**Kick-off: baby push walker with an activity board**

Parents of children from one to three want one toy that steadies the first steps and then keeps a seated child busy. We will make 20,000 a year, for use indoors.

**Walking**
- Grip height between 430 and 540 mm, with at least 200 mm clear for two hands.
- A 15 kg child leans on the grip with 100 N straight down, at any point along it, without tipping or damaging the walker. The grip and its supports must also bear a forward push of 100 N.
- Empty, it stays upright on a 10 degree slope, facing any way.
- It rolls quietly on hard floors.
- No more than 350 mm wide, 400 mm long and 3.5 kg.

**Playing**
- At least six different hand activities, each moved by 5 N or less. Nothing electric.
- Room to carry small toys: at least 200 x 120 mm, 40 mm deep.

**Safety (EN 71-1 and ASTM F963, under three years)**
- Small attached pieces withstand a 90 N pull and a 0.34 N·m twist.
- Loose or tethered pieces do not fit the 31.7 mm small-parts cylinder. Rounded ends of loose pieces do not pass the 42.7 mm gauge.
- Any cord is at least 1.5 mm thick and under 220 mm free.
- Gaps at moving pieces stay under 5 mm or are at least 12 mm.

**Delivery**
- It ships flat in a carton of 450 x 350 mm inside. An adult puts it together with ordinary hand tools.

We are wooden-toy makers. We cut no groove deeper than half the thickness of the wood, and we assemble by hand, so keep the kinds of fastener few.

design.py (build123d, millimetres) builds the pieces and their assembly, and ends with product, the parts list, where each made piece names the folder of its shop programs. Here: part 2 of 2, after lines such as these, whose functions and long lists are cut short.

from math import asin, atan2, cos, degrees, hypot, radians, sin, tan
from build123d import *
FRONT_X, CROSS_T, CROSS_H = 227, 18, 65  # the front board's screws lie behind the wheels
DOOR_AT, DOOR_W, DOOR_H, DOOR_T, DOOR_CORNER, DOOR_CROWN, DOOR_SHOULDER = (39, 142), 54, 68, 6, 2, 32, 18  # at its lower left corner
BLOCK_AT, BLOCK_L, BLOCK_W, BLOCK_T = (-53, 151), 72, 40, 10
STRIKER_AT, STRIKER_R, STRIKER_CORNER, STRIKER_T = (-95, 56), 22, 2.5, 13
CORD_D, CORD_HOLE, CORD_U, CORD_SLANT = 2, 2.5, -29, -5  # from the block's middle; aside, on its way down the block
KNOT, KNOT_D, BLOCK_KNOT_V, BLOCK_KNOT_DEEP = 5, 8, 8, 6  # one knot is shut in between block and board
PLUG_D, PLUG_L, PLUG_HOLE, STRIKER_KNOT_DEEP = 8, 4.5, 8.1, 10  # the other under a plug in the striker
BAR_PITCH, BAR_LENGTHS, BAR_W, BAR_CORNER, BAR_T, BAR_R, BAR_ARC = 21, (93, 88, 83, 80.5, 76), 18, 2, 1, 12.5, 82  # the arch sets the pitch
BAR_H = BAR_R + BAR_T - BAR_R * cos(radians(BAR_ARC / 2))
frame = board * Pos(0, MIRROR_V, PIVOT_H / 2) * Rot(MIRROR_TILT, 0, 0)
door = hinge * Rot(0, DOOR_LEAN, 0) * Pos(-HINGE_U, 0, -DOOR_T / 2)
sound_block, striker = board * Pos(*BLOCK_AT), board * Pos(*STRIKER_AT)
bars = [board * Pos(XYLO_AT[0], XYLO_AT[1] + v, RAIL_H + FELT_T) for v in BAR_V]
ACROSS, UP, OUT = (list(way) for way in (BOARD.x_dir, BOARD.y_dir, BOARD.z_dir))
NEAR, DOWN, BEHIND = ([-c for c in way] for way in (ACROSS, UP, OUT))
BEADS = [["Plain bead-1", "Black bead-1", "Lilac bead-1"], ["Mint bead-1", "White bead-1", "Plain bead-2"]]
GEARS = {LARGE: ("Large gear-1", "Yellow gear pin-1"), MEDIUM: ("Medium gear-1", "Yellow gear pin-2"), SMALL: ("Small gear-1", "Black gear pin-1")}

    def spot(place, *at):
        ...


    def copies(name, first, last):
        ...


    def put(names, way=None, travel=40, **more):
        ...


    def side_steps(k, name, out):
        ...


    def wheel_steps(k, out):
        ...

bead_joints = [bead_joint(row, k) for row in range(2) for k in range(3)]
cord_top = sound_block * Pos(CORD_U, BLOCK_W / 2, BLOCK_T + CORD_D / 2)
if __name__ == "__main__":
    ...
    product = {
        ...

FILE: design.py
        "cables": [{"d": CORD_D, "finish": "white cord", "through": [
            ["frame", spot(sound_block, CORD_U, BLOCK_KNOT_V, CORD_HOLE / 2), UP], ["frame", spot(sound_block, CORD_U, BLOCK_W / 2, CORD_HOLE / 2), UP],
            *[["frame", spot(cord_top, u, v), DOWN] for u, v in ((0, 0), (CORD_SLANT, -BLOCK_W))],
            *[["striker", spot(striker, 0, v, STRIKER_T / 2), DOWN] for v in (STRIKER_R / 2, 0)]]},
            *[{"d": KNOT, "finish": "white cord", "through": [[body, spot(place, u, v, w + rise), OUT] for rise in (0, KNOT)]}  # its two knots
              for body, place, u, v, w in (("frame", sound_block, CORD_U, BLOCK_KNOT_V, 0), ("striker", striker, 0, 0, PLUG_L))]],
        "order": [
            {"group": "abacus", "steps": [put("Abacus end-1"), put(copies("Rod", 1, 2), ACROSS), *[put(list(pair), ACROSS, 90) for pair in zip(*BEADS)], put("Abacus end-2", ACROSS)]},
            {"group": "blocks", "steps": [put("Block bracket-1"), *[put(name, UP, 90) for name in
                                                                    ("Rod-3", "Spacer-1", "Picture block-1", "Spacer-2", "Picture block-2", "Spacer-3", "Block bracket-2")]]},
            {"group": "mirror", "steps": [put("Mirror frame-1"), put("Mirror-1", list(Plane(frame).z_dir)), put("Pivot pin-1", NEAR), put("Pivot pin-2", ACROSS),
                                          put("Pivot block-1", NEAR), put("Pivot block-2", ACROSS)]},
            {"group": "striker", "steps": [put("Striker-1"), put("Striker plug-1", BEHIND)]},
            {"group": "board", "steps": [
                put("Activity board-1"),
                put(copies("Hinge post", 1, 2), BEHIND), put("Door-1", OUT), put("Hinge pin-1", DOWN, 25), put("Hinge pin-2", UP, 25),
                put("@abacus", OUT), put(copies("Toy screw", 1, 4), BEHIND), put("@blocks", OUT), put(copies("Toy screw", 5, 8), BEHIND),
                put("@mirror", OUT), put(copies("Toy screw", 9, 12), BEHIND),
                put(copies("Rail", 1, 2), OUT), put(copies("Toy screw", 13, 16), BEHIND), put(copies("Felt strip", 1, 2), OUT),
                put([f"Tone bar {note}-1" for note in "CDEFG"], OUT), put(copies("Bar pin", 1, 10), OUT),
                put("@striker", OUT), put("Sound block-1", OUT), put(copies("Toy screw", 17, 18), BEHIND),
                put([pin for _, pin in GEARS.values()], BEHIND), put(copies("Gear shim", 1, 3), OUT), *[put(gear, OUT) for gear, _ in GEARS.values()]]},
            *side_steps(1, "Right", NEAR), *side_steps(2, "Left", ACROSS),
            put("@Right side"), put(["Rear board-1", "Front board-1"], ACROSS), put(copies("Frame screw", 1, 4), NEAR, 50),
            put("Floor-1", ACROSS, 280), put("Handle-1", ACROSS), put("Frame screw-9", NEAR, 50),
            put("@Left side", ACROSS), put([*copies("Frame screw", 5, 8), "Frame screw-10"], ACROSS, 50),
            *[step for k in range(1, 5) for step in wheel_steps(k, NEAR if k < 3 else ACROSS)],
            {"group": "mallet", "steps": [put("Mallet head-1"), put("Mallet stick-1", ACROSS), put("Mallet head-2", ACROSS)]}, put("@mallet", [0, 0, 1], CROSS_H),
            put("@board", OUT, 60), put(copies("Board screw", 1, 4), OUT),
        ],
        "show": [
            {"move": {"roll": 200}, "seconds": 1.5},
            {"move": {"large gear": 360, "mirror": 360, "door": 150, "right slider": 35, "left slider": 50, **{j["name"]: j["range"][1] for j in bead_joints}}, "seconds": 2},
            {"move": {"lower block": 360, "upper block": -360, "door": 0, "striker": 30, "right slider": -10, "left slider": -50}, "seconds": 1.5},
            {"move": {"roll": 0, "striker": 0, "right slider": 0, "left slider": 0, **{j["name"]: 0 for j in bead_joints}}, "seconds": 1.5},
        ],
        "carries": [{"on": ["Handle-1"], "newtons": 100}],
        "spec": {"size": [350, 320, 500], "grams": 2750, "use": "toy, indoors",
                 "loads": [{"on": "Handle-1", "newtons": 100, "way": [1, 0, 0]},  # a toddler's push; below, the pull that a toy's small parts must bear
                           *[{"on": name, "newtons": 90, "way": way} for name, way in
                             (("Mirror frame-1", OUT), ("Black bead-1", OUT), ("Picture block-1", OUT), ("Large gear-1", OUT), ("Tone bar C-1", DOWN), ("Slider knob-1", NEAR),
                              ("Bar pin-1", OUT), ("Striker-1", DOWN), ("Mallet head-2", ACROSS))],
                           {"on": "Tone bar C-1", "newtons": 90, "way": OUT, "at": spot(bars[0], BAR_LENGTHS[0] / 2, 0, BAR_H)},
                           {"on": "Door-1", "newtons": 90, "way": DOWN, "at": spot(door, DOOR_W, DOOR_H / 2, DOOR_T / 2)}]},
    }
